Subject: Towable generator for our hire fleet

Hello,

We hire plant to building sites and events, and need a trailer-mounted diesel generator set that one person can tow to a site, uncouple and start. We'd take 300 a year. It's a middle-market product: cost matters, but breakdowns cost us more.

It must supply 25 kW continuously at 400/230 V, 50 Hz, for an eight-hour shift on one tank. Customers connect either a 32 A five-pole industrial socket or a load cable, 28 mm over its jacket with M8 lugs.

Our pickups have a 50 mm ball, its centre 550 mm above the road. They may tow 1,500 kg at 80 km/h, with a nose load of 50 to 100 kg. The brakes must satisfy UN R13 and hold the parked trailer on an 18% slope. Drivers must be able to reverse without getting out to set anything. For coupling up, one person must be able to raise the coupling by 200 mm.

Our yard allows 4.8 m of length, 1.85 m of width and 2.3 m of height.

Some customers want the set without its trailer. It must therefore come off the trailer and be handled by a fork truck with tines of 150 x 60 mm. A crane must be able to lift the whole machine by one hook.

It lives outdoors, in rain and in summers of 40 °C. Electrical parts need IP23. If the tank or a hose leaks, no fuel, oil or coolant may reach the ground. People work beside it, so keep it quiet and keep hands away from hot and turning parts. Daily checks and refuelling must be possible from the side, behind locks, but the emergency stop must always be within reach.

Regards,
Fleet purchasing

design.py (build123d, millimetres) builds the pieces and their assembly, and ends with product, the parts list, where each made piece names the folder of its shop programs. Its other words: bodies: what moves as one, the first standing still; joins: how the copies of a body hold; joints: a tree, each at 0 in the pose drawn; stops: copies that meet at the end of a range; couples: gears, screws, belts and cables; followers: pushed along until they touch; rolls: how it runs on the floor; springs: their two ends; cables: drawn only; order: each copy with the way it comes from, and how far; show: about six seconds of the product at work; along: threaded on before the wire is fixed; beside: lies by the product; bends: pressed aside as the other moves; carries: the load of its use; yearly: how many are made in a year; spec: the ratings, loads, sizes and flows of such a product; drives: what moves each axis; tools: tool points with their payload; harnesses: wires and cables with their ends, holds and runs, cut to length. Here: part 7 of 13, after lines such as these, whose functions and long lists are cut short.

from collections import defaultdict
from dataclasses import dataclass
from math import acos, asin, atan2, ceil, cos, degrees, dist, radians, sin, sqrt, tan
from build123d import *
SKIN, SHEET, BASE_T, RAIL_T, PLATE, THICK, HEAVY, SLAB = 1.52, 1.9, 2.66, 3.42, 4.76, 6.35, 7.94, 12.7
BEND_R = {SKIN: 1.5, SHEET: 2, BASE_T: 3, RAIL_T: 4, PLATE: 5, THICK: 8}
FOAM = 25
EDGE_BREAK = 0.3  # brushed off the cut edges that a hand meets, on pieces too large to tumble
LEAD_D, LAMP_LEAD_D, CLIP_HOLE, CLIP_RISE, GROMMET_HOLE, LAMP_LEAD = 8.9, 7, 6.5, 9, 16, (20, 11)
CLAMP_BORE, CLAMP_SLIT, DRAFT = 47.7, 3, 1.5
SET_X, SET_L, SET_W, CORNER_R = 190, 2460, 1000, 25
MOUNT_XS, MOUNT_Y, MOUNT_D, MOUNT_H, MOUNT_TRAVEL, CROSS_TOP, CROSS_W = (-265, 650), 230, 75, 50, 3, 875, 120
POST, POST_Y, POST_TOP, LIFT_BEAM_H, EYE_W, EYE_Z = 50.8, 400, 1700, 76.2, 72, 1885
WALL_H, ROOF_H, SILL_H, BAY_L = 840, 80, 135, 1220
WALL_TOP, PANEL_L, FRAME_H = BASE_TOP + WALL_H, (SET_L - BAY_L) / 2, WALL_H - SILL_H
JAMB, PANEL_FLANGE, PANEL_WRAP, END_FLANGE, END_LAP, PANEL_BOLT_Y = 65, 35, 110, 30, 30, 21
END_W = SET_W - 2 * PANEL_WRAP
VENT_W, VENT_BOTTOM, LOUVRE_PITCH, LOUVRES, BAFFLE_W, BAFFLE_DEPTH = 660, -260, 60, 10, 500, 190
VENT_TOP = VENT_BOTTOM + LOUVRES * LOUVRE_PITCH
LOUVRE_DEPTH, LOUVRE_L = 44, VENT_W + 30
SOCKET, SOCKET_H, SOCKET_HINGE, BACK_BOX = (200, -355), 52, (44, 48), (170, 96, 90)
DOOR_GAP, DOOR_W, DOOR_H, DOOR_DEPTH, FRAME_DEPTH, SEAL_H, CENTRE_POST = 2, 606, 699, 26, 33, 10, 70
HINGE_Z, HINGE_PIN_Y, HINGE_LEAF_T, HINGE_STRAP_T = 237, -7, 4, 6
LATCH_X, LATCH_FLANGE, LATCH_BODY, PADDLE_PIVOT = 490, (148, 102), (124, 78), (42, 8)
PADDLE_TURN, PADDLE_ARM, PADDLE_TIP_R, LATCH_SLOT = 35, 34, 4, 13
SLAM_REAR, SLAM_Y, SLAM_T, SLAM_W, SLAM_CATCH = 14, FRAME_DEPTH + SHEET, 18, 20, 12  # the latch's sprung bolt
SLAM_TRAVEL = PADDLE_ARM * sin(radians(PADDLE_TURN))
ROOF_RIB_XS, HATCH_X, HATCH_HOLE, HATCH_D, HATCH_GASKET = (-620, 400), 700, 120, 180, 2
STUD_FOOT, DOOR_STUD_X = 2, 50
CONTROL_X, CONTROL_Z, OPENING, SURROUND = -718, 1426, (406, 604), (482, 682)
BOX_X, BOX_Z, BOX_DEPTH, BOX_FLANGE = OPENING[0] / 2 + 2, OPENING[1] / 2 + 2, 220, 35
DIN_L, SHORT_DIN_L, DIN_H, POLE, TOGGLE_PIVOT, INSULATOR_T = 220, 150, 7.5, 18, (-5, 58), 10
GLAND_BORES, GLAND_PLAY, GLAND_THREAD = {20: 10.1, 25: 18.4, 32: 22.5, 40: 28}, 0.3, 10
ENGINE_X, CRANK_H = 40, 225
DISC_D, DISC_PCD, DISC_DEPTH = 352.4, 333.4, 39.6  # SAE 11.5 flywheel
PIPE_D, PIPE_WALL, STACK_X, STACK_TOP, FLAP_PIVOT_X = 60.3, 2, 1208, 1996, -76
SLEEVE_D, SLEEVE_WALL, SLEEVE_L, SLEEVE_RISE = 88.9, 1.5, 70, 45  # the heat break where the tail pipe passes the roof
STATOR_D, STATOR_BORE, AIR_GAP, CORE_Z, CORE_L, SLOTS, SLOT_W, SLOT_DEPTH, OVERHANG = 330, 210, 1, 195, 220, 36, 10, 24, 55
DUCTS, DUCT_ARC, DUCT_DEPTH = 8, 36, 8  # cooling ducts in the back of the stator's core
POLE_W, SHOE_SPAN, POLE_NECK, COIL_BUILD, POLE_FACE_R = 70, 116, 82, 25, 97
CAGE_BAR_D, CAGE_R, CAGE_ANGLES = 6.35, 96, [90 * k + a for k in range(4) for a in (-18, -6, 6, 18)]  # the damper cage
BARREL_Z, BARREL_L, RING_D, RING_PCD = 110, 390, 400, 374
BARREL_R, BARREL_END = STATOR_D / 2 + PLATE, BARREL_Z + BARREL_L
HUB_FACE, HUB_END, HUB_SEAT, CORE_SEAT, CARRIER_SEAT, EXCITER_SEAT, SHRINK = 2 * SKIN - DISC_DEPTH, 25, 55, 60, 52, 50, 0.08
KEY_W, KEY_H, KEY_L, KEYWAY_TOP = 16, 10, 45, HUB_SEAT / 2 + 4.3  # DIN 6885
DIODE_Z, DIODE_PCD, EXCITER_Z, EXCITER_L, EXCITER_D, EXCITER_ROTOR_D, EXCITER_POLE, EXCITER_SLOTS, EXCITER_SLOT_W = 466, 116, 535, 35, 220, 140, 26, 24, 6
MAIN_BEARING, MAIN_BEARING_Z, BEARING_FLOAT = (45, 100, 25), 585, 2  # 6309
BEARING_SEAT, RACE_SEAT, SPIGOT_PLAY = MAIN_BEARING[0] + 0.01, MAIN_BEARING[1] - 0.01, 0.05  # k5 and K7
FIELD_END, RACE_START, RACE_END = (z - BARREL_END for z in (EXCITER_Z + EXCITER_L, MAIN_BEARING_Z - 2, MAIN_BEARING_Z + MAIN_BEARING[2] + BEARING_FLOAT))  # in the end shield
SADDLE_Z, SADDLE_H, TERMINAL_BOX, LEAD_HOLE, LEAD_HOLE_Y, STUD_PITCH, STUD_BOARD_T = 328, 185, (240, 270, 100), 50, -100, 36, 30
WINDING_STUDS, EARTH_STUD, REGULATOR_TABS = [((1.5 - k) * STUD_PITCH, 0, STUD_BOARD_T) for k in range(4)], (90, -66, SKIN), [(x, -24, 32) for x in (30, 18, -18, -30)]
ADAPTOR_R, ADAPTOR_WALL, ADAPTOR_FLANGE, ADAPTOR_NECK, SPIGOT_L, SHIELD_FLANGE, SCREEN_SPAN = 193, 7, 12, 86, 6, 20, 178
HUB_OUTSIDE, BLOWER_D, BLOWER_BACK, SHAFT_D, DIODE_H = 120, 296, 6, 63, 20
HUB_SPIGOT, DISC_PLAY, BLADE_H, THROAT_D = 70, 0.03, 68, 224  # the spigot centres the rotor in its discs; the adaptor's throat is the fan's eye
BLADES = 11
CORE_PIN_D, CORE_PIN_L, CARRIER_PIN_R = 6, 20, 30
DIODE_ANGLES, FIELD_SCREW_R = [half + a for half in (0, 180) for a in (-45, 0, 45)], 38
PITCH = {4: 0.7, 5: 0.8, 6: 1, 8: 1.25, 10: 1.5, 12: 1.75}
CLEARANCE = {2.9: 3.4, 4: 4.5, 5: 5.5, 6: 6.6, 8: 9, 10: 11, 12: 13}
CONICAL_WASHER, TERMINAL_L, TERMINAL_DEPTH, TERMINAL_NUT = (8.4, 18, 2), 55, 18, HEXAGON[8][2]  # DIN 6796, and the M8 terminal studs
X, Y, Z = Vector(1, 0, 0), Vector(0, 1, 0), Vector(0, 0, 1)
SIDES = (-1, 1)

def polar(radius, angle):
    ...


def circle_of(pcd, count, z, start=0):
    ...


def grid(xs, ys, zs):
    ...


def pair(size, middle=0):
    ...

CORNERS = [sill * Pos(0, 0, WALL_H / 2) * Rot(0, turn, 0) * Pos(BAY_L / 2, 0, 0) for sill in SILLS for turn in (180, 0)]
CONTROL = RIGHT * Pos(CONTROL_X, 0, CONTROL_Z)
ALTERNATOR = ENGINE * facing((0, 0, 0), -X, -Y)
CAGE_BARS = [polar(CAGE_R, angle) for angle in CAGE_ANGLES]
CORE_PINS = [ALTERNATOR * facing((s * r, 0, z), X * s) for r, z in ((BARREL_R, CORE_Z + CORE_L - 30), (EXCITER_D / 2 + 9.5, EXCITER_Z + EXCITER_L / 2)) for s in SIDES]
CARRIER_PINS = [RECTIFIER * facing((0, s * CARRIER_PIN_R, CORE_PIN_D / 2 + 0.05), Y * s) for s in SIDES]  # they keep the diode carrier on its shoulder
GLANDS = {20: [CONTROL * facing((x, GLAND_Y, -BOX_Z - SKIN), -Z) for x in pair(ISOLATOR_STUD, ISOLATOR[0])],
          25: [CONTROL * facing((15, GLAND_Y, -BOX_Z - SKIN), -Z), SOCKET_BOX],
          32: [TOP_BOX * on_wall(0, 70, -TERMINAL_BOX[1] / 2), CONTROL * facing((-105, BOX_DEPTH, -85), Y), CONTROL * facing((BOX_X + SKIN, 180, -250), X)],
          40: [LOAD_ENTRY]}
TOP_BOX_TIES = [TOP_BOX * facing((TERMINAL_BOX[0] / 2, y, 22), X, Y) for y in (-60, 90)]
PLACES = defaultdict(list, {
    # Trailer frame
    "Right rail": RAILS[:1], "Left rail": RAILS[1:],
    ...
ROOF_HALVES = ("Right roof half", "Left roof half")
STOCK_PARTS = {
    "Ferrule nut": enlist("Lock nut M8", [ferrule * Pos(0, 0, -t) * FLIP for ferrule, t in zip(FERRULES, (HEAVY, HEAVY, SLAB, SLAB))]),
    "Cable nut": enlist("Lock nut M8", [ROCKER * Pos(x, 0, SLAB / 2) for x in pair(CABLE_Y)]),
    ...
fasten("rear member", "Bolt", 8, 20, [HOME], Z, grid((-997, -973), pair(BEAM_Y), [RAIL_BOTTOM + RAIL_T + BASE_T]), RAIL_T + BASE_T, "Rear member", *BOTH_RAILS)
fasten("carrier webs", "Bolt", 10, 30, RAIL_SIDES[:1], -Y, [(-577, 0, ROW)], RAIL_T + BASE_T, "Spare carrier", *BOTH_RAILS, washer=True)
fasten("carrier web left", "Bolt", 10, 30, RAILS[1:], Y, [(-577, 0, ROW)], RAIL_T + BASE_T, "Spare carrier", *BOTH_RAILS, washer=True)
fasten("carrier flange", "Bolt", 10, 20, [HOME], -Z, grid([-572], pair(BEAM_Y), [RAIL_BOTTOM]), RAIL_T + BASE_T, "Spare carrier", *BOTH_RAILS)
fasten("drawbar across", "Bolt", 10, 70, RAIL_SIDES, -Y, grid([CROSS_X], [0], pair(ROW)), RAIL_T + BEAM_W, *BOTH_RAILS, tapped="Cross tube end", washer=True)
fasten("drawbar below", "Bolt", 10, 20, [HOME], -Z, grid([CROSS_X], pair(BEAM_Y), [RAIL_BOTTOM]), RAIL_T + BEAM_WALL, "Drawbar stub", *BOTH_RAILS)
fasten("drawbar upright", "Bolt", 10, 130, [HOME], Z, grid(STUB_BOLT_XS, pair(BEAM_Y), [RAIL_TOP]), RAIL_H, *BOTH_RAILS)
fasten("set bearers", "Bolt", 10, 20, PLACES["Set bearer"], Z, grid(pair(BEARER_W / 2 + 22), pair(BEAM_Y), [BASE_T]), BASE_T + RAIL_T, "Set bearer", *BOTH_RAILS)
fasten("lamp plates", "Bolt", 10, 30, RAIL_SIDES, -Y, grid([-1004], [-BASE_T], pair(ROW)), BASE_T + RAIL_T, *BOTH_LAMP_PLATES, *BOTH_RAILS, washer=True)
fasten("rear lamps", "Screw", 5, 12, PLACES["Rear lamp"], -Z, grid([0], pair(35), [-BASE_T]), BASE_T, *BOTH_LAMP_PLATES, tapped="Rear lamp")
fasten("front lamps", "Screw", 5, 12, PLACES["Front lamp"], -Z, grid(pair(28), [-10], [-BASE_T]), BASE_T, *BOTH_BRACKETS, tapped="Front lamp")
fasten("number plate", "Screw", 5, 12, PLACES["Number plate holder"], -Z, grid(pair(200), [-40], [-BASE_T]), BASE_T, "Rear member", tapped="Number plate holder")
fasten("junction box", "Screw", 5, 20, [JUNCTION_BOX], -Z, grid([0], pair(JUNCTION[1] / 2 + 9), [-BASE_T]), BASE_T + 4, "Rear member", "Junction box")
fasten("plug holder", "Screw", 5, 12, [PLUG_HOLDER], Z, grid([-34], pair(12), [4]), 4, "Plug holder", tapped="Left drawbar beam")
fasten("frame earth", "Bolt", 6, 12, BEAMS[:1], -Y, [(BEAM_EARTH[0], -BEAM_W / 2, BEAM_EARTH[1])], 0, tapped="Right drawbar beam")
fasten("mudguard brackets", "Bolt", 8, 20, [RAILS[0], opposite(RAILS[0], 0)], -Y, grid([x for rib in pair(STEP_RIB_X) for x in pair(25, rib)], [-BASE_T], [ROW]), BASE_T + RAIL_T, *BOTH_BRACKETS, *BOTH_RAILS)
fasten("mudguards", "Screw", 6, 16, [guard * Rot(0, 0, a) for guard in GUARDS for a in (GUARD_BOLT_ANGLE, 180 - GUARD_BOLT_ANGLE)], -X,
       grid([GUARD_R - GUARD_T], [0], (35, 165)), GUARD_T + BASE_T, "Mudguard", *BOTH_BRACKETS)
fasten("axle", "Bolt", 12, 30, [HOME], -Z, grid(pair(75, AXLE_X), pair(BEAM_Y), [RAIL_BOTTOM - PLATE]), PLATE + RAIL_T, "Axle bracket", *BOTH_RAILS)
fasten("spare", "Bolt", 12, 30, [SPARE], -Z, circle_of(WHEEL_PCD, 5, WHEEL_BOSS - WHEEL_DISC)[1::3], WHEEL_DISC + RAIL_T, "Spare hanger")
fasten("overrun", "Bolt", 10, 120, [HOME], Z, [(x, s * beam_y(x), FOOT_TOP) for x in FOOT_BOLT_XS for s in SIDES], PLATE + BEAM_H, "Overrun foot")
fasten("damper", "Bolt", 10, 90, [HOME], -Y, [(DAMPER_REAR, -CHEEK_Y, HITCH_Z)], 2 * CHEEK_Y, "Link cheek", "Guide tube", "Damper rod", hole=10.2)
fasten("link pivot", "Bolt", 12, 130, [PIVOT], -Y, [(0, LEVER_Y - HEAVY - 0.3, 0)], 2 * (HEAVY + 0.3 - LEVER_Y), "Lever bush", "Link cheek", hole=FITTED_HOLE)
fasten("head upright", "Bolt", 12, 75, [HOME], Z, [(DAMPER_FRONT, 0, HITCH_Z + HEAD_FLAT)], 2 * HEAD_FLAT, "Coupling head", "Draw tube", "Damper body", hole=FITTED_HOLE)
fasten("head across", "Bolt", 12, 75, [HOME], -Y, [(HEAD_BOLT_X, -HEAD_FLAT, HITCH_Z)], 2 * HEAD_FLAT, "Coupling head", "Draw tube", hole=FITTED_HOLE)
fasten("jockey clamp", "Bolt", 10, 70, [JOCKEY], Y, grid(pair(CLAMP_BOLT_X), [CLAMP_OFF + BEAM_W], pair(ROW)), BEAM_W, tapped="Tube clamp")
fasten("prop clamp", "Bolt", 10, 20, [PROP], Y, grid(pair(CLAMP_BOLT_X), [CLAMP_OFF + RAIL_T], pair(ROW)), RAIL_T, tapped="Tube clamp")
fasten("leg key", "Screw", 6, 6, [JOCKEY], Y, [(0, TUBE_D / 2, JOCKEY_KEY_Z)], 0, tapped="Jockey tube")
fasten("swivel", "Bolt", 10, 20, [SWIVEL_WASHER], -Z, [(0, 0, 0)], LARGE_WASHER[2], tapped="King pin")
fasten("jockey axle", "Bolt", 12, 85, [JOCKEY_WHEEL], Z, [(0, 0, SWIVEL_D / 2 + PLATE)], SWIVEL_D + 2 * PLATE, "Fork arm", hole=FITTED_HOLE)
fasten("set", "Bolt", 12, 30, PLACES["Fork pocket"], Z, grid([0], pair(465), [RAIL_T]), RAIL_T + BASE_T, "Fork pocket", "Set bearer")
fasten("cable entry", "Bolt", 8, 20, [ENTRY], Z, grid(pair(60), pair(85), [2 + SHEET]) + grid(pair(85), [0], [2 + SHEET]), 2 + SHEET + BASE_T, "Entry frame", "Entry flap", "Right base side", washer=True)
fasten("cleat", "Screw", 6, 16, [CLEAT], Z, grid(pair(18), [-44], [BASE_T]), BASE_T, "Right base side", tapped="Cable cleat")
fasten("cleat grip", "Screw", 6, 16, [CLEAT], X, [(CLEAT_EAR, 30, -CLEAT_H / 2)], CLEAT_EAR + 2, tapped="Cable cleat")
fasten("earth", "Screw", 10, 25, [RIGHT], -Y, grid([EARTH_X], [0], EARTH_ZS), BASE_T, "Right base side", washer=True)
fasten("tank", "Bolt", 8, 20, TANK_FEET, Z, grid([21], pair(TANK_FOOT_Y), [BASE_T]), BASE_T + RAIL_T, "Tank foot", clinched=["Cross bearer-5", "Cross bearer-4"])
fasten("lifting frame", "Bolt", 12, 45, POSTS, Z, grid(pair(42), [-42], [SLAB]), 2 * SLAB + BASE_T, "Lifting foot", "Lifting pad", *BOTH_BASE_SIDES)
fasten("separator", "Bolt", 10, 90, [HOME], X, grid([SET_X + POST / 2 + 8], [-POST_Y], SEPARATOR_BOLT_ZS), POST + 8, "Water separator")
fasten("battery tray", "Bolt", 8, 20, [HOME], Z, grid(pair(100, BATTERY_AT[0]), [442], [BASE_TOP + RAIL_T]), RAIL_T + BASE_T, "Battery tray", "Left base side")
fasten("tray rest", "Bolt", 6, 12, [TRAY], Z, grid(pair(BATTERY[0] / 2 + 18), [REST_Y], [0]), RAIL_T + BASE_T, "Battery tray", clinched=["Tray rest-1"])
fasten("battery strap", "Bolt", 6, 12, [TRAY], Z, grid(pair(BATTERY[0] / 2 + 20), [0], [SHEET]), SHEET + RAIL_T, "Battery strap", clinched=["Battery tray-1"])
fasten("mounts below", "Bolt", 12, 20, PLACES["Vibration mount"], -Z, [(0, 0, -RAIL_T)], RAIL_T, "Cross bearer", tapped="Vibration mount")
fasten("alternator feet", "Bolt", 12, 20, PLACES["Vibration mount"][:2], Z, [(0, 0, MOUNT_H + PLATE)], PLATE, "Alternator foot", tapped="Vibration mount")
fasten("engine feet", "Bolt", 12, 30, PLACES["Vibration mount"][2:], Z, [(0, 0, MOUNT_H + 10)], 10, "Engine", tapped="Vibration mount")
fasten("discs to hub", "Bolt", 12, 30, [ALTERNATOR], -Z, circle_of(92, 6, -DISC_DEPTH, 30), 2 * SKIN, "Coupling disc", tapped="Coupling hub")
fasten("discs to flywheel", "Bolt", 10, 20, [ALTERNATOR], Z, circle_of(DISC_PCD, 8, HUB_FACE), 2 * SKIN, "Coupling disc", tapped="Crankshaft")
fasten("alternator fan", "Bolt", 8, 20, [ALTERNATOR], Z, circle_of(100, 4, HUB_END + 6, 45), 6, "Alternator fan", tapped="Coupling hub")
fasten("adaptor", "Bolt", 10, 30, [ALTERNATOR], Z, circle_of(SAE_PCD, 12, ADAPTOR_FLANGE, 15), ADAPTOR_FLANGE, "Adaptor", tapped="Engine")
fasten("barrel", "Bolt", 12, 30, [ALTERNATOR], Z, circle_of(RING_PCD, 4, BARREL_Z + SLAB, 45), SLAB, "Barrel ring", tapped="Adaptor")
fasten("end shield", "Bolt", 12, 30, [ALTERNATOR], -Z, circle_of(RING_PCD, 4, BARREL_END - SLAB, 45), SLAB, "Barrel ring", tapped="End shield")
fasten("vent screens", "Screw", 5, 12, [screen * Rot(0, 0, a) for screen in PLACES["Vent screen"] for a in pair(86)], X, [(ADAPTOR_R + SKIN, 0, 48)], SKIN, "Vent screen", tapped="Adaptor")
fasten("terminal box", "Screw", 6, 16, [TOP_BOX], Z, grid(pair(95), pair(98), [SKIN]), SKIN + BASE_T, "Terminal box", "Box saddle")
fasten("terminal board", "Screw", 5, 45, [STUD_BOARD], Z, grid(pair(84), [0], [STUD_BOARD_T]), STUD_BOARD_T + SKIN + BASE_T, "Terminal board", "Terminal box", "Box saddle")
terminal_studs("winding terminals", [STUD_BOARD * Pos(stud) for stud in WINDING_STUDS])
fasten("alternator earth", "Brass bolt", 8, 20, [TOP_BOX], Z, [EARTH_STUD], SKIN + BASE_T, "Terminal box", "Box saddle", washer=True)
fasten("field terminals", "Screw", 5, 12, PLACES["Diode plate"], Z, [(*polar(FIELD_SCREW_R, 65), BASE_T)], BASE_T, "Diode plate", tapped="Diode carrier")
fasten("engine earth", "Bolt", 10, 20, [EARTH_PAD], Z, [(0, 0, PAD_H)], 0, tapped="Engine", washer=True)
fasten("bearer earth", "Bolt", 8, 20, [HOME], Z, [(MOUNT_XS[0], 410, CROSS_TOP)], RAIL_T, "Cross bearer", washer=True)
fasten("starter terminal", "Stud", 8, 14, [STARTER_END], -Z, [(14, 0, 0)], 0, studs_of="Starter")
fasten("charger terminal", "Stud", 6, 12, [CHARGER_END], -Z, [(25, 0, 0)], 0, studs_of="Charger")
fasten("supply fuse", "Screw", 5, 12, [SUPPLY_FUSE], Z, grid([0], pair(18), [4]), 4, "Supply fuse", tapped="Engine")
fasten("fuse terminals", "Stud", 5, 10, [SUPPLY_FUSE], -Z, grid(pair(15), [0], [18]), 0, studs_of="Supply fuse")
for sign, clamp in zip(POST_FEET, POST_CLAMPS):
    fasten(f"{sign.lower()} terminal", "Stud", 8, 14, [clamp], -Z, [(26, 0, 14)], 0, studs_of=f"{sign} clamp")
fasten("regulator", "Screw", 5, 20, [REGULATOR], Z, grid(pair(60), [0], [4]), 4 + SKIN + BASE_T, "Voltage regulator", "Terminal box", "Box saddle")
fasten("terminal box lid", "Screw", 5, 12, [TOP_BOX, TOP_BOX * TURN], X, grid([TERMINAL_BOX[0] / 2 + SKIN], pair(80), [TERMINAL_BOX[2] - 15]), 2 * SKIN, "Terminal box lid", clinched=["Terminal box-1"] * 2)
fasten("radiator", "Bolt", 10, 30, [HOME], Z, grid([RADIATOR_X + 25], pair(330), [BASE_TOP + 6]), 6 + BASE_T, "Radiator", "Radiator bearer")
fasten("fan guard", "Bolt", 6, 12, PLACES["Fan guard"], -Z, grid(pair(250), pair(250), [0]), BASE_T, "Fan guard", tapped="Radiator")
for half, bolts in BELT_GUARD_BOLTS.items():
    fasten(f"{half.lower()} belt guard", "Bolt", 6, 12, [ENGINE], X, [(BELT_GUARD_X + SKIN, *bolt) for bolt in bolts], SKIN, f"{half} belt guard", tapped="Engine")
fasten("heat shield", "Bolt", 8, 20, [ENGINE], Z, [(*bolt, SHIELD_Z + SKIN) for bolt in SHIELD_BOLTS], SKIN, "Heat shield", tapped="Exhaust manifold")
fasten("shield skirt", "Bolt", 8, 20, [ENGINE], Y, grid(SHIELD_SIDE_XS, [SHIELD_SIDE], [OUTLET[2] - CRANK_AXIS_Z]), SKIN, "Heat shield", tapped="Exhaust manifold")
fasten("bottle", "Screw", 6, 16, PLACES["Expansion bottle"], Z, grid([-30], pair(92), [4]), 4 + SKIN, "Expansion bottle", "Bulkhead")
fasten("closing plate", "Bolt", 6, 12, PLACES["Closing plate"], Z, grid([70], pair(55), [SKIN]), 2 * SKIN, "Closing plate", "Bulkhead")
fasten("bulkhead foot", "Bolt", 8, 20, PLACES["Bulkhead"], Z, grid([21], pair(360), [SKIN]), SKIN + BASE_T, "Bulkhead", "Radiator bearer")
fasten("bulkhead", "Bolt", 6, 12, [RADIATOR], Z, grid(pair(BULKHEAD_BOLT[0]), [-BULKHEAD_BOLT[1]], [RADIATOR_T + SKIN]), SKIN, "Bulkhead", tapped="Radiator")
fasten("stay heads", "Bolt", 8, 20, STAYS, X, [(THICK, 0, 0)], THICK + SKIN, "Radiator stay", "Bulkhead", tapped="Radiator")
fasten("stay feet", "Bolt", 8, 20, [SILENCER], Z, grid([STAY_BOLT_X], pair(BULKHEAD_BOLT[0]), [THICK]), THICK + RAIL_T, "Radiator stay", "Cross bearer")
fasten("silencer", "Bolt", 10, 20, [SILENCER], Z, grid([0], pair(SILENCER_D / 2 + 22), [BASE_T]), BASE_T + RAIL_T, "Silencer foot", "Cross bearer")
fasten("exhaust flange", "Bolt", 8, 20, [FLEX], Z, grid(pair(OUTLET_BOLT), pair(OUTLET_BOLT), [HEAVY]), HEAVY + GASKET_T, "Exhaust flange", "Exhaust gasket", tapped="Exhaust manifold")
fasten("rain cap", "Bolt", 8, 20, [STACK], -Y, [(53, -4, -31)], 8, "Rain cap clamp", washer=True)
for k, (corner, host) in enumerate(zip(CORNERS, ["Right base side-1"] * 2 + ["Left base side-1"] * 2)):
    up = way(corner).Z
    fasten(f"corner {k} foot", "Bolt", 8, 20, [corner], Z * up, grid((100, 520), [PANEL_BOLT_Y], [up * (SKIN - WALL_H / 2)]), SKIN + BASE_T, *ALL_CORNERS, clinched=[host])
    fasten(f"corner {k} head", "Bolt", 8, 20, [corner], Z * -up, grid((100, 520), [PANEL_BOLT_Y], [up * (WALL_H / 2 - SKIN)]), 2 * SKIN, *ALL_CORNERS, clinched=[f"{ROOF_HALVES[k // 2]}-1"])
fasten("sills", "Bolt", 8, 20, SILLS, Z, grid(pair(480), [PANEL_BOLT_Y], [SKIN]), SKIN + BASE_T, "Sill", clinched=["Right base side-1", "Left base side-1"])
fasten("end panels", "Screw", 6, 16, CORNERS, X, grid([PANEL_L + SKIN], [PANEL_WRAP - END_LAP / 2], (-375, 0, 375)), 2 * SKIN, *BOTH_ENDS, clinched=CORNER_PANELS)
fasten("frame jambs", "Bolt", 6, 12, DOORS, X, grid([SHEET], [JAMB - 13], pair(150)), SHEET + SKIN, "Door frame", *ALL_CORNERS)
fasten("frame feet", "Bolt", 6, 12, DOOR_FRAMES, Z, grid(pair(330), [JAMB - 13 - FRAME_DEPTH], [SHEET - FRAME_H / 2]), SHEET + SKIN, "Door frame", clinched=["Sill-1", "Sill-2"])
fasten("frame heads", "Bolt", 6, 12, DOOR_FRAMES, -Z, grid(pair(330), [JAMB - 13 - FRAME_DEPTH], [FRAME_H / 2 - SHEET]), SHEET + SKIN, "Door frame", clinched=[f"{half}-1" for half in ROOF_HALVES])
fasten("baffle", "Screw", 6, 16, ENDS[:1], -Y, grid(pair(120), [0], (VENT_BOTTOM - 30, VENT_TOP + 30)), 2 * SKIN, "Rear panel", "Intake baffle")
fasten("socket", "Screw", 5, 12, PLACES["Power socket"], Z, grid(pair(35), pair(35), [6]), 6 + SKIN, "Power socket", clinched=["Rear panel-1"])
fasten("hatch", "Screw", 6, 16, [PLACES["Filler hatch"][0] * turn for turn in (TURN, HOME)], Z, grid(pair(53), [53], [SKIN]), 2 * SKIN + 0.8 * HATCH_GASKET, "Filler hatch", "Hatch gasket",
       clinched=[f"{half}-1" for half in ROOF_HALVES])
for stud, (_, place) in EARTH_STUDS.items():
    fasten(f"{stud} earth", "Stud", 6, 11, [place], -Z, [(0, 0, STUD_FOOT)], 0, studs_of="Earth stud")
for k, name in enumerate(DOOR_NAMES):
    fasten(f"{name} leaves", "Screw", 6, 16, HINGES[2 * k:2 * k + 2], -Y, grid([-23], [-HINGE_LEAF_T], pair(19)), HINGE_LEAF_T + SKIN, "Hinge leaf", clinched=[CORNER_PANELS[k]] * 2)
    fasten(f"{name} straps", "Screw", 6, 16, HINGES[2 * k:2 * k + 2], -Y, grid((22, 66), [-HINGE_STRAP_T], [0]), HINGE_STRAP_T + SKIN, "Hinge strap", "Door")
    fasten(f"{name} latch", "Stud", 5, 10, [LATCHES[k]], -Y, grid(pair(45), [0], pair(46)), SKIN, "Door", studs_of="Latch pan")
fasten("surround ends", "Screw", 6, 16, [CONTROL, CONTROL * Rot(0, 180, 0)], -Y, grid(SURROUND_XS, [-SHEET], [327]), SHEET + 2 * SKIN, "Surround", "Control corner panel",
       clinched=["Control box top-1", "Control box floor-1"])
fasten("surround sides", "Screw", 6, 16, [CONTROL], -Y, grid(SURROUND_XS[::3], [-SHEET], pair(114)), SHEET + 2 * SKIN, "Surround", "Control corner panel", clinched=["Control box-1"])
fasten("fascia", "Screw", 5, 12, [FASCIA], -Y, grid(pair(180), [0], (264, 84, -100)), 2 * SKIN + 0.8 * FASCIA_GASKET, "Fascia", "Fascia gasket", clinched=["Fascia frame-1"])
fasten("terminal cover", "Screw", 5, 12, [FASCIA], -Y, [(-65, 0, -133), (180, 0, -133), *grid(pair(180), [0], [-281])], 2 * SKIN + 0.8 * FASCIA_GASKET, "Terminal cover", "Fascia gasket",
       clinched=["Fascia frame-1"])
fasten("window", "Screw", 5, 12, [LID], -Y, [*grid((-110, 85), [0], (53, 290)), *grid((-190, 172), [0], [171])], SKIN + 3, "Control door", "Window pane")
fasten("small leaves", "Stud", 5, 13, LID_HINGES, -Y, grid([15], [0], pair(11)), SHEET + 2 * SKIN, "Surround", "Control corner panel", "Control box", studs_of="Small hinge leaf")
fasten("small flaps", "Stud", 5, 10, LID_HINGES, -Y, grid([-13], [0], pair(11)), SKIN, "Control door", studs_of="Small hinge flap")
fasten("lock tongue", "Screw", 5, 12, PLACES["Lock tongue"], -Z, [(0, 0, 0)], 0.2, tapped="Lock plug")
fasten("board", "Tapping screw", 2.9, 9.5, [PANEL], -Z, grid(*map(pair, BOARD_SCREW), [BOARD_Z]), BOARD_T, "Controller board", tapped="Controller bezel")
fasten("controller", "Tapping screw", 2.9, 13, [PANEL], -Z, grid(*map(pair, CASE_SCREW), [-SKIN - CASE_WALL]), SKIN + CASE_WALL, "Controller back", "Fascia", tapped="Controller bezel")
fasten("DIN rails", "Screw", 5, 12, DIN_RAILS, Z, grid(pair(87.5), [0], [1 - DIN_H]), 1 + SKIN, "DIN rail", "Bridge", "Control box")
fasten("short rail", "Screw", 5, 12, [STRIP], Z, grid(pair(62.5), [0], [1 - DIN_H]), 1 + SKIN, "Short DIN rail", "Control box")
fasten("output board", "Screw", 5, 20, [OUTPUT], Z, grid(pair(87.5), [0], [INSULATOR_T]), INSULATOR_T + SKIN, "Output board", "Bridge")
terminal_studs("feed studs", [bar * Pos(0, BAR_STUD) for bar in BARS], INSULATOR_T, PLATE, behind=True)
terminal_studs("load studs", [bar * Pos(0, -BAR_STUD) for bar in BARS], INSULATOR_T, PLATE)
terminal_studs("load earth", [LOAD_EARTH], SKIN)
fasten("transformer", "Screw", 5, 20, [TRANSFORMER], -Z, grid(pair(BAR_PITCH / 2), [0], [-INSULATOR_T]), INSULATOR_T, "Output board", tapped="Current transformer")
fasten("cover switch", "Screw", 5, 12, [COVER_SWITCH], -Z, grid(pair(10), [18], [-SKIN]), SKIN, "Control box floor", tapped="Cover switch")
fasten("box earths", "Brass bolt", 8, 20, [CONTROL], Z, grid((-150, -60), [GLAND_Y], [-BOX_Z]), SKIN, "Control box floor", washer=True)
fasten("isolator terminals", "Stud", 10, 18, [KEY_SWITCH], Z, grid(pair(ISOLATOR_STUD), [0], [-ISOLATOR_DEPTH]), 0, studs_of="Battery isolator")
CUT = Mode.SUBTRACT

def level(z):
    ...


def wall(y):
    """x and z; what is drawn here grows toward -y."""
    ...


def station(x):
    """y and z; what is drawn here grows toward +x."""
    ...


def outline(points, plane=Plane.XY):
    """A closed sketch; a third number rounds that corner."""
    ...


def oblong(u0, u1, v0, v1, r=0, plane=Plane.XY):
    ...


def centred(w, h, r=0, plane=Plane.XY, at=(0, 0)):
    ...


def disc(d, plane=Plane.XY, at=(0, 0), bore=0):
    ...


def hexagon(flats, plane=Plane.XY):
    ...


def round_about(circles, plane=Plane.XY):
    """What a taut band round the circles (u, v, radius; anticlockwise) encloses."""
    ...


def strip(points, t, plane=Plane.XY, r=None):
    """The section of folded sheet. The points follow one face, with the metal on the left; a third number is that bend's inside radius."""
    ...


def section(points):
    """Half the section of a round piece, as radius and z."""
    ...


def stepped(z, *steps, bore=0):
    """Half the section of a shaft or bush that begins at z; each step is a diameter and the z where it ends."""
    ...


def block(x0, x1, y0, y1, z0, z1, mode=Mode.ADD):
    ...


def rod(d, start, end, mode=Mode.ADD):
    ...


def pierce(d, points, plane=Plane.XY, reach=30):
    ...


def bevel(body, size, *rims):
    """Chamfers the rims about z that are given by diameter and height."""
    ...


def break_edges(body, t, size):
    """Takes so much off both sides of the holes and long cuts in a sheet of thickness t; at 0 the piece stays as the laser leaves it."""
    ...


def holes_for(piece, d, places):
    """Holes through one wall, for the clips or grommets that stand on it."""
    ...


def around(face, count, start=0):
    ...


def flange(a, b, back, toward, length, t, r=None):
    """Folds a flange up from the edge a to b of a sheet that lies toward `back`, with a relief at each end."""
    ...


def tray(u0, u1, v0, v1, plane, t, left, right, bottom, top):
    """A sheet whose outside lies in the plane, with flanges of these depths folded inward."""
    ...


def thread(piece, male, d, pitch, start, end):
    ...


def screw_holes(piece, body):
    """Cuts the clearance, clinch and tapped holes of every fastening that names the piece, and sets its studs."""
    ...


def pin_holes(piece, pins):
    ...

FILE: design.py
def make_alternator_foot():
    half, top, reach = CROSS_W / 2, -105, MOUNT_Y + 40
    with BuildPart() as p:
        extrude(strip([(-half, top), (-half, -CRANK_H), (half, -CRANK_H), (half, top)], PLATE, wall(0)), reach, both=True)
        pierce(2 * BARREL_R, [(0, 0)], station(0), CROSS_W)
        for s in SIDES:
            extrude(outline([(s * 160, top), (s * reach, top), (s * reach, 35 - CRANK_H)], station(0)), CROSS_W, both=True, mode=CUT)
        screw_holes("Alternator foot", p)
    return p.part


def make_box_saddle():
    half, low = 112, 125
    with BuildPart() as p:
        extrude(strip([(half, low), (half, SADDLE_H), (-half, SADDLE_H), (-half, low)], BASE_T, wall(0)), TERMINAL_BOX[1] / 2 - 3, both=True)
        pierce(2 * BARREL_R, [(0, 0)], station(0), 2 * half)
        extrude(oblong(-2 * half, LEAD_HOLE_Y + LEAD_HOLE / 2, *pair(LEAD_HOLE / 2), LEAD_HOLE / 2), SADDLE_H, mode=CUT)
        screw_holes("Box saddle", p)
    return p.part


def stator_slots(z=0):
    mouth = STATOR_BORE / 2 + 2
    return around(oblong(mouth, mouth + SLOT_DEPTH, *pair(SLOT_W / 2), 0, level(z)), SLOTS)


def stator_core_blank(stock=0):
    with BuildPart() as p:
        extrude(disc(STATOR_D + SHRINK + 2 * stock, bore=STATOR_BORE), CORE_L)
        extrude(stator_slots(), CORE_L, mode=CUT)
        for duct in around(oblong(STATOR_D / 2 - DUCT_DEPTH, BARREL_R, 0, CORE_L, 0, Plane.XZ), DUCTS, (360 / DUCTS - DUCT_ARC) / 2):
            revolve(duct, Axis.Z, DUCT_ARC, mode=CUT)
        extrude(around(oblong(STATOR_BORE / 2 - 1, STATOR_BORE / 2 + 3, -1.5, 1.5), SLOTS), CORE_L, mode=CUT)
    return p.part


def make_stator_core():
    with BuildPart() as p:
        add(stator_core_blank())
        pin_holes("Stator core", CORE_PINS[:2])
    return p.part


def make_stator_winding():
    lead = 8
    with BuildPart() as p:
        extrude(stator_slots(-lead - 6), CORE_L + 2 * lead + 12)
        for z in (-OVERHANG, CORE_L + lead):
            revolve(oblong(STATOR_BORE / 2 + 1.5, STATOR_BORE / 2 + 36, z, z + OVERHANG - lead, 4, Plane.XZ), Axis.Z)
    return p.part


def pole_outline(inset=0):
    """The face is curved more than the bore: the gap opens from 1 to 2.3, which rounds the field toward a sine."""
    r = STATOR_BORE / 2 - AIR_GAP
    shoe = oblong(POLE_NECK + inset, r, *pair(SHOE_SPAN / 2 - 5 * inset)) & disc(2 * (POLE_FACE_R - inset), at=(r - POLE_FACE_R, 0))
    return (shoe + oblong(0, POLE_NECK + inset + 1, *pair(POLE_W / 2 - 2 * inset))).face()


def make_rotor_core(stock=0):
    with BuildPart() as p:
        extrude(around(pole_outline(), 4), CORE_L, Z)
        pierce(CORE_SEAT - SHRINK - 2 * stock, [(0, 0)], reach=CORE_L)
        pierce(CAGE_BAR_D + 0.1, CAGE_BARS, reach=CORE_L)
    return p.part

def make_cage_plate():
    """One at each end of the core joins the damper bars of all four poles."""
    with BuildPart() as p:
        extrude(around(pole_outline(2), 4), SHEET, Z)
        pierce(SHAFT_D + 3, [(0, 0)])
        pierce(CAGE_BAR_D + 0.1, CAGE_BARS)
    return p.part


def make_cage_bar():
    with BuildPart() as p:
        extrude(disc(CAGE_BAR_D), CORE_L + 2 * SHEET)
    return p.part


def make_field_coil():
    turn = 3
    with BuildPart() as p:
        extrude(oblong(*pair(POLE_W / 2 + COIL_BUILD), -COIL_BUILD - turn, CORE_L + COIL_BUILD + turn, COIL_BUILD + turn, station(POLE_W / 2 + 4)), POLE_NECK - POLE_W / 2 - 4)
        extrude(oblong(*pair(POLE_W / 2), -turn, CORE_L + turn, turn, station(0)), POLE_NECK, mode=CUT)
        extrude(outline([(2, 0), (102, -100), (102, 100)], level(-OVERHANG)), CORE_L + 2 * OVERHANG, mode=Mode.INTERSECT)
    return p.part


def rotor_shaft_blank(stock=0):
    """`stock` lies on the bearing's seat, which is ground."""
    steps = [(HUB_SEAT, HUB_END), (SHAFT_D, CORE_Z), (CORE_SEAT, CORE_Z + CORE_L + 1), (56, DIODE_Z), (CARRIER_SEAT, EXCITER_Z), (EXCITER_SEAT, MAIN_BEARING_Z),
             (BEARING_SEAT + 2 * stock, MAIN_BEARING_Z + MAIN_BEARING[2])]
    with BuildPart() as p:
        revolve(stepped(HUB_FACE + 4, *steps), Axis.Z)
        bevel(p, 1, (HUB_SEAT, HUB_FACE + 4), steps[2])
        bevel(p, 1 + stock, steps[-1])
    return p.part


def key_seat():
    return ALTERNATOR.inverse() * PLACES["Shaft key"][0] * centred(KEY_W, KEY_L, KEY_W / 2, station(0))


def make_rotor_shaft():
    with BuildPart() as p:
        add(rotor_shaft_blank())
        extrude(key_seat(), KEY_H, mode=CUT)
        pierce(CORE_PIN_D, [(0, 0)], Plane(ALTERNATOR.inverse() * CARRIER_PINS[0]), 2 * CARRIER_PIN_R)
    return p.part


def make_shaft_key():
    with BuildPart() as p:
        extrude(centred(KEY_W, KEY_L, KEY_W / 2, station(0)), KEY_H)
    return p.part


def make_coupling_hub():
    with BuildPart() as p:
        revolve(stepped(-DISC_DEPTH, (HUB_SPIGOT - DISC_PLAY, HUB_FACE), (HUB_OUTSIDE, HUB_END), bore=HUB_SEAT - SHRINK), Axis.Z)
        bevel(p, 1, (HUB_OUTSIDE, HUB_FACE), (HUB_OUTSIDE, HUB_END), (HUB_SEAT - SHRINK, HUB_END))
        bevel(p, 0.5, (HUB_SPIGOT - DISC_PLAY, -DISC_DEPTH))
        block(0, KEYWAY_TOP, *pair(KEY_W / 2), -DISC_DEPTH, HUB_END, CUT)
        screw_holes("Coupling hub", p)
    return p.part


def make_coupling_disc(stock=0):
    """`stock` lies on rim and bore, which are ground in one setting."""
    with BuildPart() as p:
        extrude(disc(DISC_D - 2 * DISC_PLAY + 2 * stock, bore=HUB_SPIGOT - 2 * stock), SKIN)
        screw_holes("Coupling disc", p)
    return p.part


def fan_casting(stock=0):
    """`stock` lies on the back and round the rim."""
    rim = BLOWER_D / 2
    with BuildPart() as p:
        revolve(section([(0, -stock), (rim + stock / 2, -stock), *[(rim + stock, 1 - stock)] * bool(stock), (rim + 0.8 * stock, BLOWER_BACK), (0, BLOWER_BACK)]), Axis.Z)
        extrude(around(oblong(80, rim - 5, -4.5, 4.5, 4, level(BLOWER_BACK)), BLADES), BLADE_H, taper=DRAFT)
        fillet([edge for wire in p.faces().filter_by(Plane.XY).sort_by(Axis.Z)[1].inner_wires() for edge in wire.edges()], 3)
    return p.part


def make_alternator_fan():
    with BuildPart() as p:
        add(fan_casting())
        pierce(SHAFT_D + 0.1, [(0, 0)])
        screw_holes("Alternator fan", p)
    return p.part


def make_diode_carrier():
    studs = [polar(DIODE_PCD / 2, angle) for angle in DIODE_ANGLES]
    with BuildPart() as p:
        extrude(disc(DIODE_PCD + 30, bore=CARRIER_SEAT - SHRINK), INSULATOR_T)
        pierce(6, studs)
        pierce(8, grid([0], pair(DIODE_PCD / 2), [0]))  # for the field's leads
        for stud in studs:
            thread("Diode carrier", False, 6, PITCH[6], (*stud, INSULATOR_T), (*stud, 0))
        screw_holes("Diode carrier", p)
    return p.part


def make_diode_plate():
    """One pole of the rectifier; its three diodes clamp it to the carrier."""
    with BuildPart() as p:
        extrude(disc(DIODE_PCD + 26, bore=CARRIER_SEAT + 8) & oblong(8, DIODE_PCD, *pair(DIODE_PCD)), BASE_T)
        pierce(CLEARANCE[6], [polar(DIODE_PCD / 2, angle) for angle in DIODE_ANGLES[:3]])
        screw_holes("Diode plate", p)
    return p.part


def make_diode(name):
    with BuildPart() as p:
        revolve(stepped(-11, (6, 0), (12, 10), (4, DIODE_H)), Axis.Z)
        extrude(hexagon(17), 4)
        thread(name, True, 6, PITCH[6], (0, 0, 0), (0, 0, -11))
    return p.part


def exciter_slots(z=0):
    return around(oblong(EXCITER_ROTOR_D / 2 - 20, EXCITER_ROTOR_D / 2 - 2, *pair(EXCITER_SLOT_W / 2), 0, level(z)), EXCITER_SLOTS)


def make_exciter_rotor_core(stock=0):
    r = EXCITER_ROTOR_D / 2
    with BuildPart() as p:
        extrude(disc(EXCITER_ROTOR_D, bore=EXCITER_SEAT - SHRINK - 2 * stock), EXCITER_L)
        extrude([*exciter_slots(), *around(oblong(r - 2, r + 1, -1.2, 1.2), EXCITER_SLOTS)], EXCITER_L, mode=CUT)
    return p.part


def make_exciter_rotor_winding():
    r = EXCITER_ROTOR_D / 2
    with BuildPart() as p:
        extrude(exciter_slots(-5), EXCITER_L + 10)
        for z in (-10, EXCITER_L + 2):
            revolve(oblong(r - 23, r - 1, z, z + 8, 2, Plane.XZ), Axis.Z)
    return p.part


def exciter_stator_core_blank(stock=0):
    with BuildPart() as p:
        extrude(disc(EXCITER_D + SHRINK + 2 * stock, bore=EXCITER_D - 24), EXCITER_L)
        extrude(around(oblong(60, EXCITER_D / 2 - 6, *pair(EXCITER_POLE / 2)), 8), EXCITER_L)
        extrude(disc(EXCITER_ROTOR_D + 1.2), EXCITER_L, mode=CUT)
    return p.part


def make_exciter_stator_core():
    with BuildPart() as p:
        add(exciter_stator_core_blank())
        pin_holes("Exciter stator core", CORE_PINS[2:])
    return p.part


def make_exciter_coil():
    build, start, height = 10, EXCITER_ROTOR_D / 2 + 4, 20
    with BuildPart() as p:
        extrude(oblong(*pair(EXCITER_POLE / 2 + build), -build, EXCITER_L + build, build, station(start)), height)
        extrude(oblong(*pair(EXCITER_POLE / 2), 0, EXCITER_L, 0, station(start)), height, mode=CUT)
    return p.part


def shield_skin():
    """The faces that stay as cast, from the rim toward the axis: the outside, the hollow under the air inlets, and that behind the exciter."""
    seat, field, race, dome = STATOR_D / 2 - 7, EXCITER_D / 2, MAIN_BEARING[1] / 2, RACE_END + 8
    return ([(field + 11, SHIELD_FLANGE, 3), (field + 8, 100, 10), (race + 10, 100, 4), (race + 9, dome, 5), (0, dome)], [(seat - 0.5, 12, 3)],
            [(field - 4, FIELD_END), (field - 4.5, 91, 4), (race + 10, 91, 3), (race + 9, RACE_START)])


def shield_slots():
    """Air inlets, too narrow for a finger."""
    field, race = EXCITER_D / 2, MAIN_BEARING[1] / 2
    return [*around(oblong(field + 15, STATOR_D / 2 - 12, -5.5, 5.5, 5.4, level(5)), 40), *around(oblong(race + 16, field - 10, -5.5, 5.5, 5.4, level(85)), 20)]


def make_end_shield():
    (outside, under, behind), seat, field, race = shield_skin(), STATOR_D / 2 - SPIGOT_PLAY, EXCITER_D / 2, RACE_SEAT / 2
    with BuildPart() as p:
        revolve(section([(STATOR_D / 2 - 7, -SPIGOT_L), (seat, -SPIGOT_L), (seat, 0), (RING_D / 2, 0), (RING_D / 2, SHIELD_FLANGE), *outside, (0, RACE_END + 2), (race - 6, RACE_END + 2),
                         (race - 6, RACE_END), (race, RACE_END), (race, RACE_START), *behind[::-1], (field, FIELD_END), (field, 12), *under]), Axis.Z)
        bevel(p, 1, (2 * seat, -SPIGOT_L), (2 * field, 12), (2 * race, RACE_START))
        extrude(shield_slots(), 20, mode=CUT)
        pin_holes("End shield", CORE_PINS[2:])
        screw_holes("End shield", p)
    return p.part


def make_terminal_box():
    width, length, height = TERMINAL_BOX
    with BuildPart() as p:
        tray(*pair(width / 2), *pair(length / 2), Plane((0, 0, 0), x_dir=X, z_dir=-Z), SKIN, height - 2, height - 2, height, height)
        pierce(LEAD_HOLE, [(0, LEAD_HOLE_Y)])
        holes_for("Terminal box", 32 + GLAND_PLAY, GLANDS[32][:1])
        holes_for("Terminal box", CLIP_HOLE, TOP_BOX_TIES)
        screw_holes("Terminal box", p)
    return p.part


def make_terminal_box_lid():
    half = TERMINAL_BOX[0] / 2
    with BuildPart() as p:
        extrude(strip([(-half, -26), (-half, 0), (half, 0), (half, -26)], SKIN, wall(0)), TERMINAL_BOX[1] / 2 + 3, both=True)
        screw_holes("Terminal box lid", p)
    return p.part


def make_lead_bush():
    r, wall_t = LEAD_HOLE / 2, SKIN + BASE_T
    with BuildPart() as p:
        revolve(section([(r - 3, -21), (r - 0.3, -21), (r - 0.3, -wall_t - 4), (r + 0.8, -wall_t), (r, -wall_t), (r, 0), (r + 4, 0), (r + 4, 2), (r - 3, 2, 2)]), Axis.Z)
    return p.part


def terminal_board_outline():
    return centred(186, 36, 3)


def make_terminal_board():
    with BuildPart() as p:
        extrude(terminal_board_outline(), STUD_BOARD_T)
        for x, y, z in WINDING_STUDS:
            rod(8, (x, y, z), (x, y, z - TERMINAL_DEPTH - 2 * PITCH[8]), CUT)
            thread("Terminal board", False, 8, PITCH[8], (x, y, z), (x, y, z - TERMINAL_DEPTH - PITCH[8]))
        screw_holes("Terminal board", p)
    return p.part


def make_voltage_regulator():
    with BuildPart() as p:
        extrude(centred(136, 70, 5), 4)
        extrude(centred(100, 70, 5), 32)
        extrude([centred(6.3, 0.8, 0, level(z), (x, y)) for x, y, z in REGULATOR_TABS], 9)
        screw_holes("Voltage regulator", p)
    return p.part


# ================================================================ canopy


def corner_panel_blank():
    with BuildPart() as p:
        extrude(strip([(0, JAMB), (0, 0), (PANEL_L, 0, CORNER_R - SKIN), (PANEL_L, PANEL_WRAP), (PANEL_L - END_FLANGE, PANEL_WRAP)], SKIN), WALL_H / 2, both=True)
        for s in SIDES:
            flange((8, 0, s * WALL_H / 2), (PANEL_L - CORNER_R - 10, 0, s * WALL_H / 2), Z * -s, Y, PANEL_FLANGE, SKIN)
    return p.part


def make_corner_panel_a():
    with BuildPart() as p:
        add(corner_panel_blank())
        screw_holes("Corner panel A", p)
    return p.part


def make_corner_panel_b():
    with BuildPart() as p:
        add(corner_panel_blank())
        screw_holes("Corner panel B", p)
    return p.part


def make_control_corner_panel():
    middle = (CORNERS[0].inverse() * CONTROL).position
    with BuildPart() as p:
        add(corner_panel_blank())
        extrude(centred(OPENING[0], 2 * BOX_Z, 2, wall(5), (middle.X, middle.Z)), 10, mode=CUT)
        screw_holes("Control corner panel", p)
    return p.part


def make_panel_lining():
    with BuildPart() as p:
        extrude(oblong(45, PANEL_L - 40, *pair(WALL_H / 2 - 50), 0, wall(SKIN + FOAM)), FOAM)
    return p.part


def end_panel_blank(brushed):
    """It laps the corner panels, and comes off from outside."""
    half, top = END_W / 2 - 5, WALL_H / 2 - 0.5
    with BuildPart() as p:
        extrude(centred(END_W + 2 * END_LAP, 2 * top, 4, wall(SKIN)), SKIN)
        for s in SIDES:
            flange((-half, 0, s * top), (half, 0, s * top), Z * -s, Y, END_FLANGE, SKIN)
        extrude(oblong(*pair(VENT_W / 2), VENT_BOTTOM, VENT_TOP, 8, wall(5)), 10, mode=CUT)
        break_edges(p, SKIN, brushed)
    return p.part


def make_rear_panel(brushed=EDGE_BREAK):
    with BuildPart() as p:
        add(end_panel_blank(brushed))
        pierce(62, [SOCKET], wall(0), 5)
        screw_holes("Rear panel", p)
    return p.part


def make_front_panel(brushed=EDGE_BREAK):
    with BuildPart() as p:
        add(end_panel_blank(brushed))
        screw_holes("Front panel", p)
    return p.part


def make_louvre():
    with BuildPart() as p:
        extrude(strip([(LOUVRE_DEPTH, LOUVRE_PITCH + 10), (LOUVRE_DEPTH, LOUVRE_PITCH - 2), (0, 14), (0, 0)], SKIN, station(0)), LOUVRE_L / 2, both=True)
    return p.part


def make_louvre_screen():
    """It keeps fingers and rodents out, and ties the louvres together."""
    half, back, height, rows, pitch = LOUVRE_L / 2 + 3, LOUVRE_DEPTH + SKIN, LOUVRES * LOUVRE_PITCH, 3, 14
    with BuildPart() as p:
        tray(*pair(half + SKIN), VENT_BOTTOM - 12, VENT_TOP + 10, Plane((0, back + SKIN, 0), x_dir=-X, z_dir=Y), SKIN, *[back + SKIN] * 4)
        extrude([centred(pitch - 3, height / rows - 8, 0, wall(back + SKIN), (pitch * k, VENT_BOTTOM + (row + 0.5) * height / rows)) for k in range(-23, 24) for row in range(rows)], SKIN, mode=CUT)
    return p.part


def make_intake_baffle():
    low, high, depth = VENT_BOTTOM - 16, VENT_TOP + 16, BAFFLE_DEPTH - SKIN
    with BuildPart() as p:
        extrude(strip([(0, high + 26), (0, high), (depth, high), (depth, low), (0, low), (0, low - 26)], SKIN, station(0)), BAFFLE_W / 2, both=True)
        screw_holes("Intake baffle", p)
    return p.part


def make_baffle_lining():
    with BuildPart() as p:
        extrude(oblong(*pair(BAFFLE_W / 2), VENT_BOTTOM, VENT_TOP), FOAM)
    return p.part


def make_power_socket():
    """IEC 60309, 32 A, five poles, earth at six o'clock."""
    collar, well, insert, depth = 72, 64.6, 53, SOCKET_H - 6
    with BuildPart() as p:
        extrude(centred(85, 85, 8), 6)
        revolve(stepped(-30, (60, 0), (collar, 6 + depth)), Axis.Z)
        block(-6, 6, -43, 0, 0, 6 + depth)
        extrude(round_about([(36, 20, 3), (*SOCKET_HINGE, 3.8), (36, SOCKET_HINGE[1], 3)], station(0)), 8, both=True)
        rod(3, (-15, *SOCKET_HINGE), (15, *SOCKET_HINGE))
        extrude(disc(well, level(6), bore=insert), depth, mode=CUT)
        block(-3.5, 3.5, -39.5, -30, 6, 6 + depth, CUT)
        for k, (x, y, z) in enumerate(circle_of(30.3, 5, 4, -90)):
            rod(6.2 if k else 8.2, (x, y, z), (x, y, 6 + depth), CUT)
        screw_holes("Power socket", p)
    return p.part


def make_socket_lid():
    """Its spring shuts it over the empty socket."""
    with BuildPart() as p:
        extrude(disc(76, level(SOCKET_H)), 4)
        extrude(oblong(-15, 15, -50, SOCKET_HINGE[0] + 4, 4, level(SOCKET_H)), 4)
        extrude([round_about([(*SOCKET_HINGE, 4), (SOCKET_HINGE[0] - 2, SOCKET_H + 1, 2.5)], station(x)) for x in (-14.2, 8.2)], 6)
        rod(3.2, (-15, *SOCKET_HINGE), (15, *SOCKET_HINGE), CUT)
    return p.part


def make_socket_box():
    """Seam-welded at its corners and to the rear panel, it shuts the socket's terminals in. The socket is wired in front of the panel
    and screwed home, and then the gland is tightened on the cable."""
    length, width, depth = BACK_BOX
    with BuildPart() as p:
        tray(*pair(length / 2), *pair(width / 2), Plane.XY, SKIN, *[depth] * 4)
        pierce(25 + GLAND_PLAY, [(0, 0)])
    return p.part


def make_sill():
    with BuildPart() as p:
        extrude(strip([(JAMB, SILL_H), (0, SILL_H), (0, 0), (PANEL_FLANGE, 0)], SKIN, station(0)), BAY_L / 2 - 1.5, both=True)
        screw_holes("Sill", p)
    return p.part


def make_sill_lining():
    with BuildPart() as p:
        extrude(oblong(*pair(BAY_L / 2 - 10), 45, SILL_H - 8, 0, wall(SKIN + FOAM)), FOAM)
    return p.part


def make_earth_stud():
    """Its foot is capped while the panel is coated, and so stays bare under the lug."""
    with BuildPart() as p:
        extrude(disc(14), STUD_FOOT)
        screw_holes("Earth stud", p)
    return p.part

def make_door_frame():
    land = 25
    with BuildPart() as p:
        tray(*pair(BAY_L / 2), *pair(FRAME_H / 2), wall(0), SHEET, *[JAMB - FRAME_DEPTH] * 4)
        extrude([oblong(s * CENTRE_POST / 2, s * (BAY_L / 2 - land), *pair(FRAME_H / 2 - land), 12, wall(5)) for s in SIDES], 10, mode=CUT)
        screw_holes("Door frame", p)
    return p.part


def make_centre_post():
    half, leg = 20, 24
    with BuildPart() as p:
        extrude(strip([(-half, leg), (-half, 0), (half, 0), (half, leg)], SHEET), FRAME_H / 2 - 8, both=True)
    return p.part


def make_door():
    with BuildPart() as p:
        tray(DOOR_GAP, DOOR_GAP + DOOR_W, *pair(DOOR_H / 2), wall(0), SKIN, *[DOOR_DEPTH] * 4)
        extrude(centred(LATCH_BODY[0] + 1, LATCH_BODY[1] + 1, 8, wall(5), (LATCH_X, 0)), 10, mode=CUT)
        screw_holes("Door", p)
    return p.part


def make_door_lining():
    face, margin = wall(SKIN + FOAM), 20
    with BuildPart() as p:
        extrude(oblong(margin, BAY_L / 2 - margin, *pair(DOOR_H / 2 - margin), 0, face), FOAM)
        extrude([oblong(LATCH_X - 80, BAY_L, -65, 65, 10, face), oblong(0, DOOR_STUD_X + 30, -110, 110, 10, face),
                 *[oblong(0, 90, *pair(22, z), 10, face) for z in pair(HINGE_Z)]], FOAM, mode=CUT)
    return p.part


def make_door_seal():
    face, width = wall(FRAME_DEPTH), 12
    with BuildPart() as p:
        extrude(oblong(0.5, BAY_L / 2 - 0.2, *pair(FRAME_H / 2 - 0.5), 0, face), SEAL_H)
        extrude(oblong(width, BAY_L / 2 - width, *pair(FRAME_H / 2 - width), 0, face), SEAL_H, mode=CUT)
    return p.part


def make_hinge_leaf():
    half, knuckle = 32, 15.5
    with BuildPart() as p:
        extrude(oblong(-33, -1, -half, half, 5, wall(0)), HINGE_LEAF_T)
        block(-15, -8, 2 * HINGE_PIN_Y + HINGE_STRAP_T, 0, -12, 12)  # the open strap lies on this pad
        rod(14, (0, HINGE_PIN_Y, -knuckle), (0, HINGE_PIN_Y, knuckle), CUT)
        for s in SIDES:
            rod(13, (0, HINGE_PIN_Y, s * knuckle), (0, HINGE_PIN_Y, s * half))
        rod(6, (0, HINGE_PIN_Y, -half), (0, HINGE_PIN_Y, half))
        screw_holes("Hinge leaf", p)
    return p.part


def make_hinge_strap():
    half = 15.3
    with BuildPart() as p:
        extrude(outline([(0, -half), (86, -half, 5), (86, half, 5), (0, half)], wall(0)), HINGE_STRAP_T)
        rod(13, (0, HINGE_PIN_Y, -half), (0, HINGE_PIN_Y, half))
        pierce(6.2, [(0, HINGE_PIN_Y)])
        screw_holes("Hinge strap", p)
    return p.part


def make_latch_pan():
    with BuildPart() as p:
        extrude(centred(*LATCH_FLANGE, 15, wall(0)), 4)
        fillet(p.edges().group_by(Axis.Y)[0], 3)
        extrude(centred(*LATCH_BODY, 8, wall(22)), 22)
        extrude(oblong(-22, 56, -31, 31, 5, wall(19)), 25, mode=CUT)
        extrude(centred(116, 70, 8, wall(-2)), 5, mode=CUT)
        extrude(oblong(-10, LATCH_BODY[0] / 2, *pair(SLAM_W / 2 + 3), 2, wall(22)), 19 - SLAM_Y - SLAM_T)  # the bolt's guide
        block(SLAM_REAR - SLAM_TRAVEL, LATCH_BODY[0], SLAM_Y - 0.1, SLAM_Y + SLAM_T + 0.1, *pair(SLAM_W / 2 + 0.1), CUT)
        block(15, 52, 10, SLAM_Y, *pair(LATCH_SLOT / 2), CUT)
        rod(6, (*PADDLE_PIVOT, -32), (*PADDLE_PIVOT, 32))
        rod(18, (-40, -5, 0), (-40, 16, 0), CUT)
        screw_holes("Latch pan", p)
    return p.part


def make_latch_paddle():
    x, y = PADDLE_PIVOT
    with BuildPart() as p:
        extrude(oblong(-13, 48, -27, 27, 4, wall(0.5)), 4)
        rod(13, (x, y, -30.8), (x, y, 30.8))
        block(*pair(4, x), 0, y, -27, 27)
        extrude(oblong(*pair(2.5, x), y, y + PADDLE_ARM) + disc(2 * PADDLE_TIP_R, at=(x, y + PADDLE_ARM)), LATCH_SLOT / 2 - 0.5, both=True)  # the finger that draws the bolt
        pierce(6.2, [PADDLE_PIVOT], reach=35)
    return p.part


def make_latch_bolt():
    """Its long ramp rides over the frame as the door is pushed shut, and its short one draws the door onto the seal"""
    edge = (BAY_L - CENTRE_POST) / 2 - LATCH_X
    tip, back, finger = edge + SLAM_CATCH, SLAM_Y + SLAM_T, PADDLE_PIVOT[0] - PADDLE_TIP_R
    with BuildPart() as p:
        extrude(outline([(SLAM_REAR, SLAM_Y), (edge + 3, SLAM_Y), (tip, SLAM_Y + 4), (edge - 2, back), (SLAM_REAR, back)]), SLAM_W / 2, both=True)
        block(finger, finger + 2 * PADDLE_TIP_R + SLAM_TRAVEL + 1, SLAM_Y, back - 4, *pair(LATCH_SLOT / 2), CUT)  # room to slam past the resting finger
    return p.part


def make_latch_barrel():
    with BuildPart() as p:
        rod(18, (-40, -3.5, 0), (-40, 16, 0))
        block(-41, -39, -4, 8, -4, 4, CUT)
    return p.part


def make_roof_half(k):
    """The halves are butt-welded along the ridge, over the ribs, and dressed flush."""
    r = CORNER_R - SKIN
    with BuildPart() as p:
        for half, reach, lip, plane in ((SET_W / 2, SET_L / 2, JAMB, station(0)), (SET_L / 2, SET_W / 2, END_FLANGE, wall(0))):
            extrude(strip([(half - lip, 0), (half, 0), (half, ROOF_H, r), (-half, ROOF_H, r), (-half, 0), (lip - half, 0)], SKIN, plane), reach - CORNER_R, both=True)
        for x, y, _ in grid(SIDES, SIDES, [0]):  # the lips stop short of each other
            block(x * (SET_L / 2 - END_FLANGE - 8), x * SET_L / 2, y * (SET_W / 2 - JAMB - 4), y * SET_W / 2, -1, SKIN + BEND_R[SKIN], CUT)
        pierce(SLEEVE_D + 16, [(STACK_X - SET_X, 0)], level(ROOF_H))
        pierce(HATCH_HOLE, [(HATCH_X, 0)], level(ROOF_H))
        extrude(centred(SLAB + 4, EYE_W + 4, 2, level(ROOF_H)), -SKIN, mode=CUT)
        split(bisect_by=Plane.XZ, keep=Keep.BOTTOM if k else Keep.TOP)
        screw_holes(ROOF_HALVES[k], p)
    return p.part


def make_roof_corner():
    """A cast ball corner, with a lip that lies under each of the roof's edges."""
    inside, wall_t, lip = CORNER_R - SKIN, 2, 10
    lining = strip([(inside, 6), (inside, ROOF_H - SKIN), (0, ROOF_H - SKIN)], wall_t, Plane.XZ, inside - wall_t)
    with BuildPart() as p:
        revolve(strip([(CORNER_R, 0), (CORNER_R, ROOF_H, inside), (0, ROOF_H)], SKIN, Plane.XZ), Axis.Z, 90)
        revolve(lining, Axis.Z, 90)
        extrude(lining, lip, dir=-Y)
        extrude(Rot(0, 0, 90) * lining, lip, dir=-X)
    return p.part


def make_roof_rib():
    with BuildPart() as p:
        extrude(strip([(20, -FOAM), (20, 0), (-20, 0), (-20, -FOAM)], SKIN, wall(0)), SET_W / 2 - JAMB - 35, both=True)
    return p.part
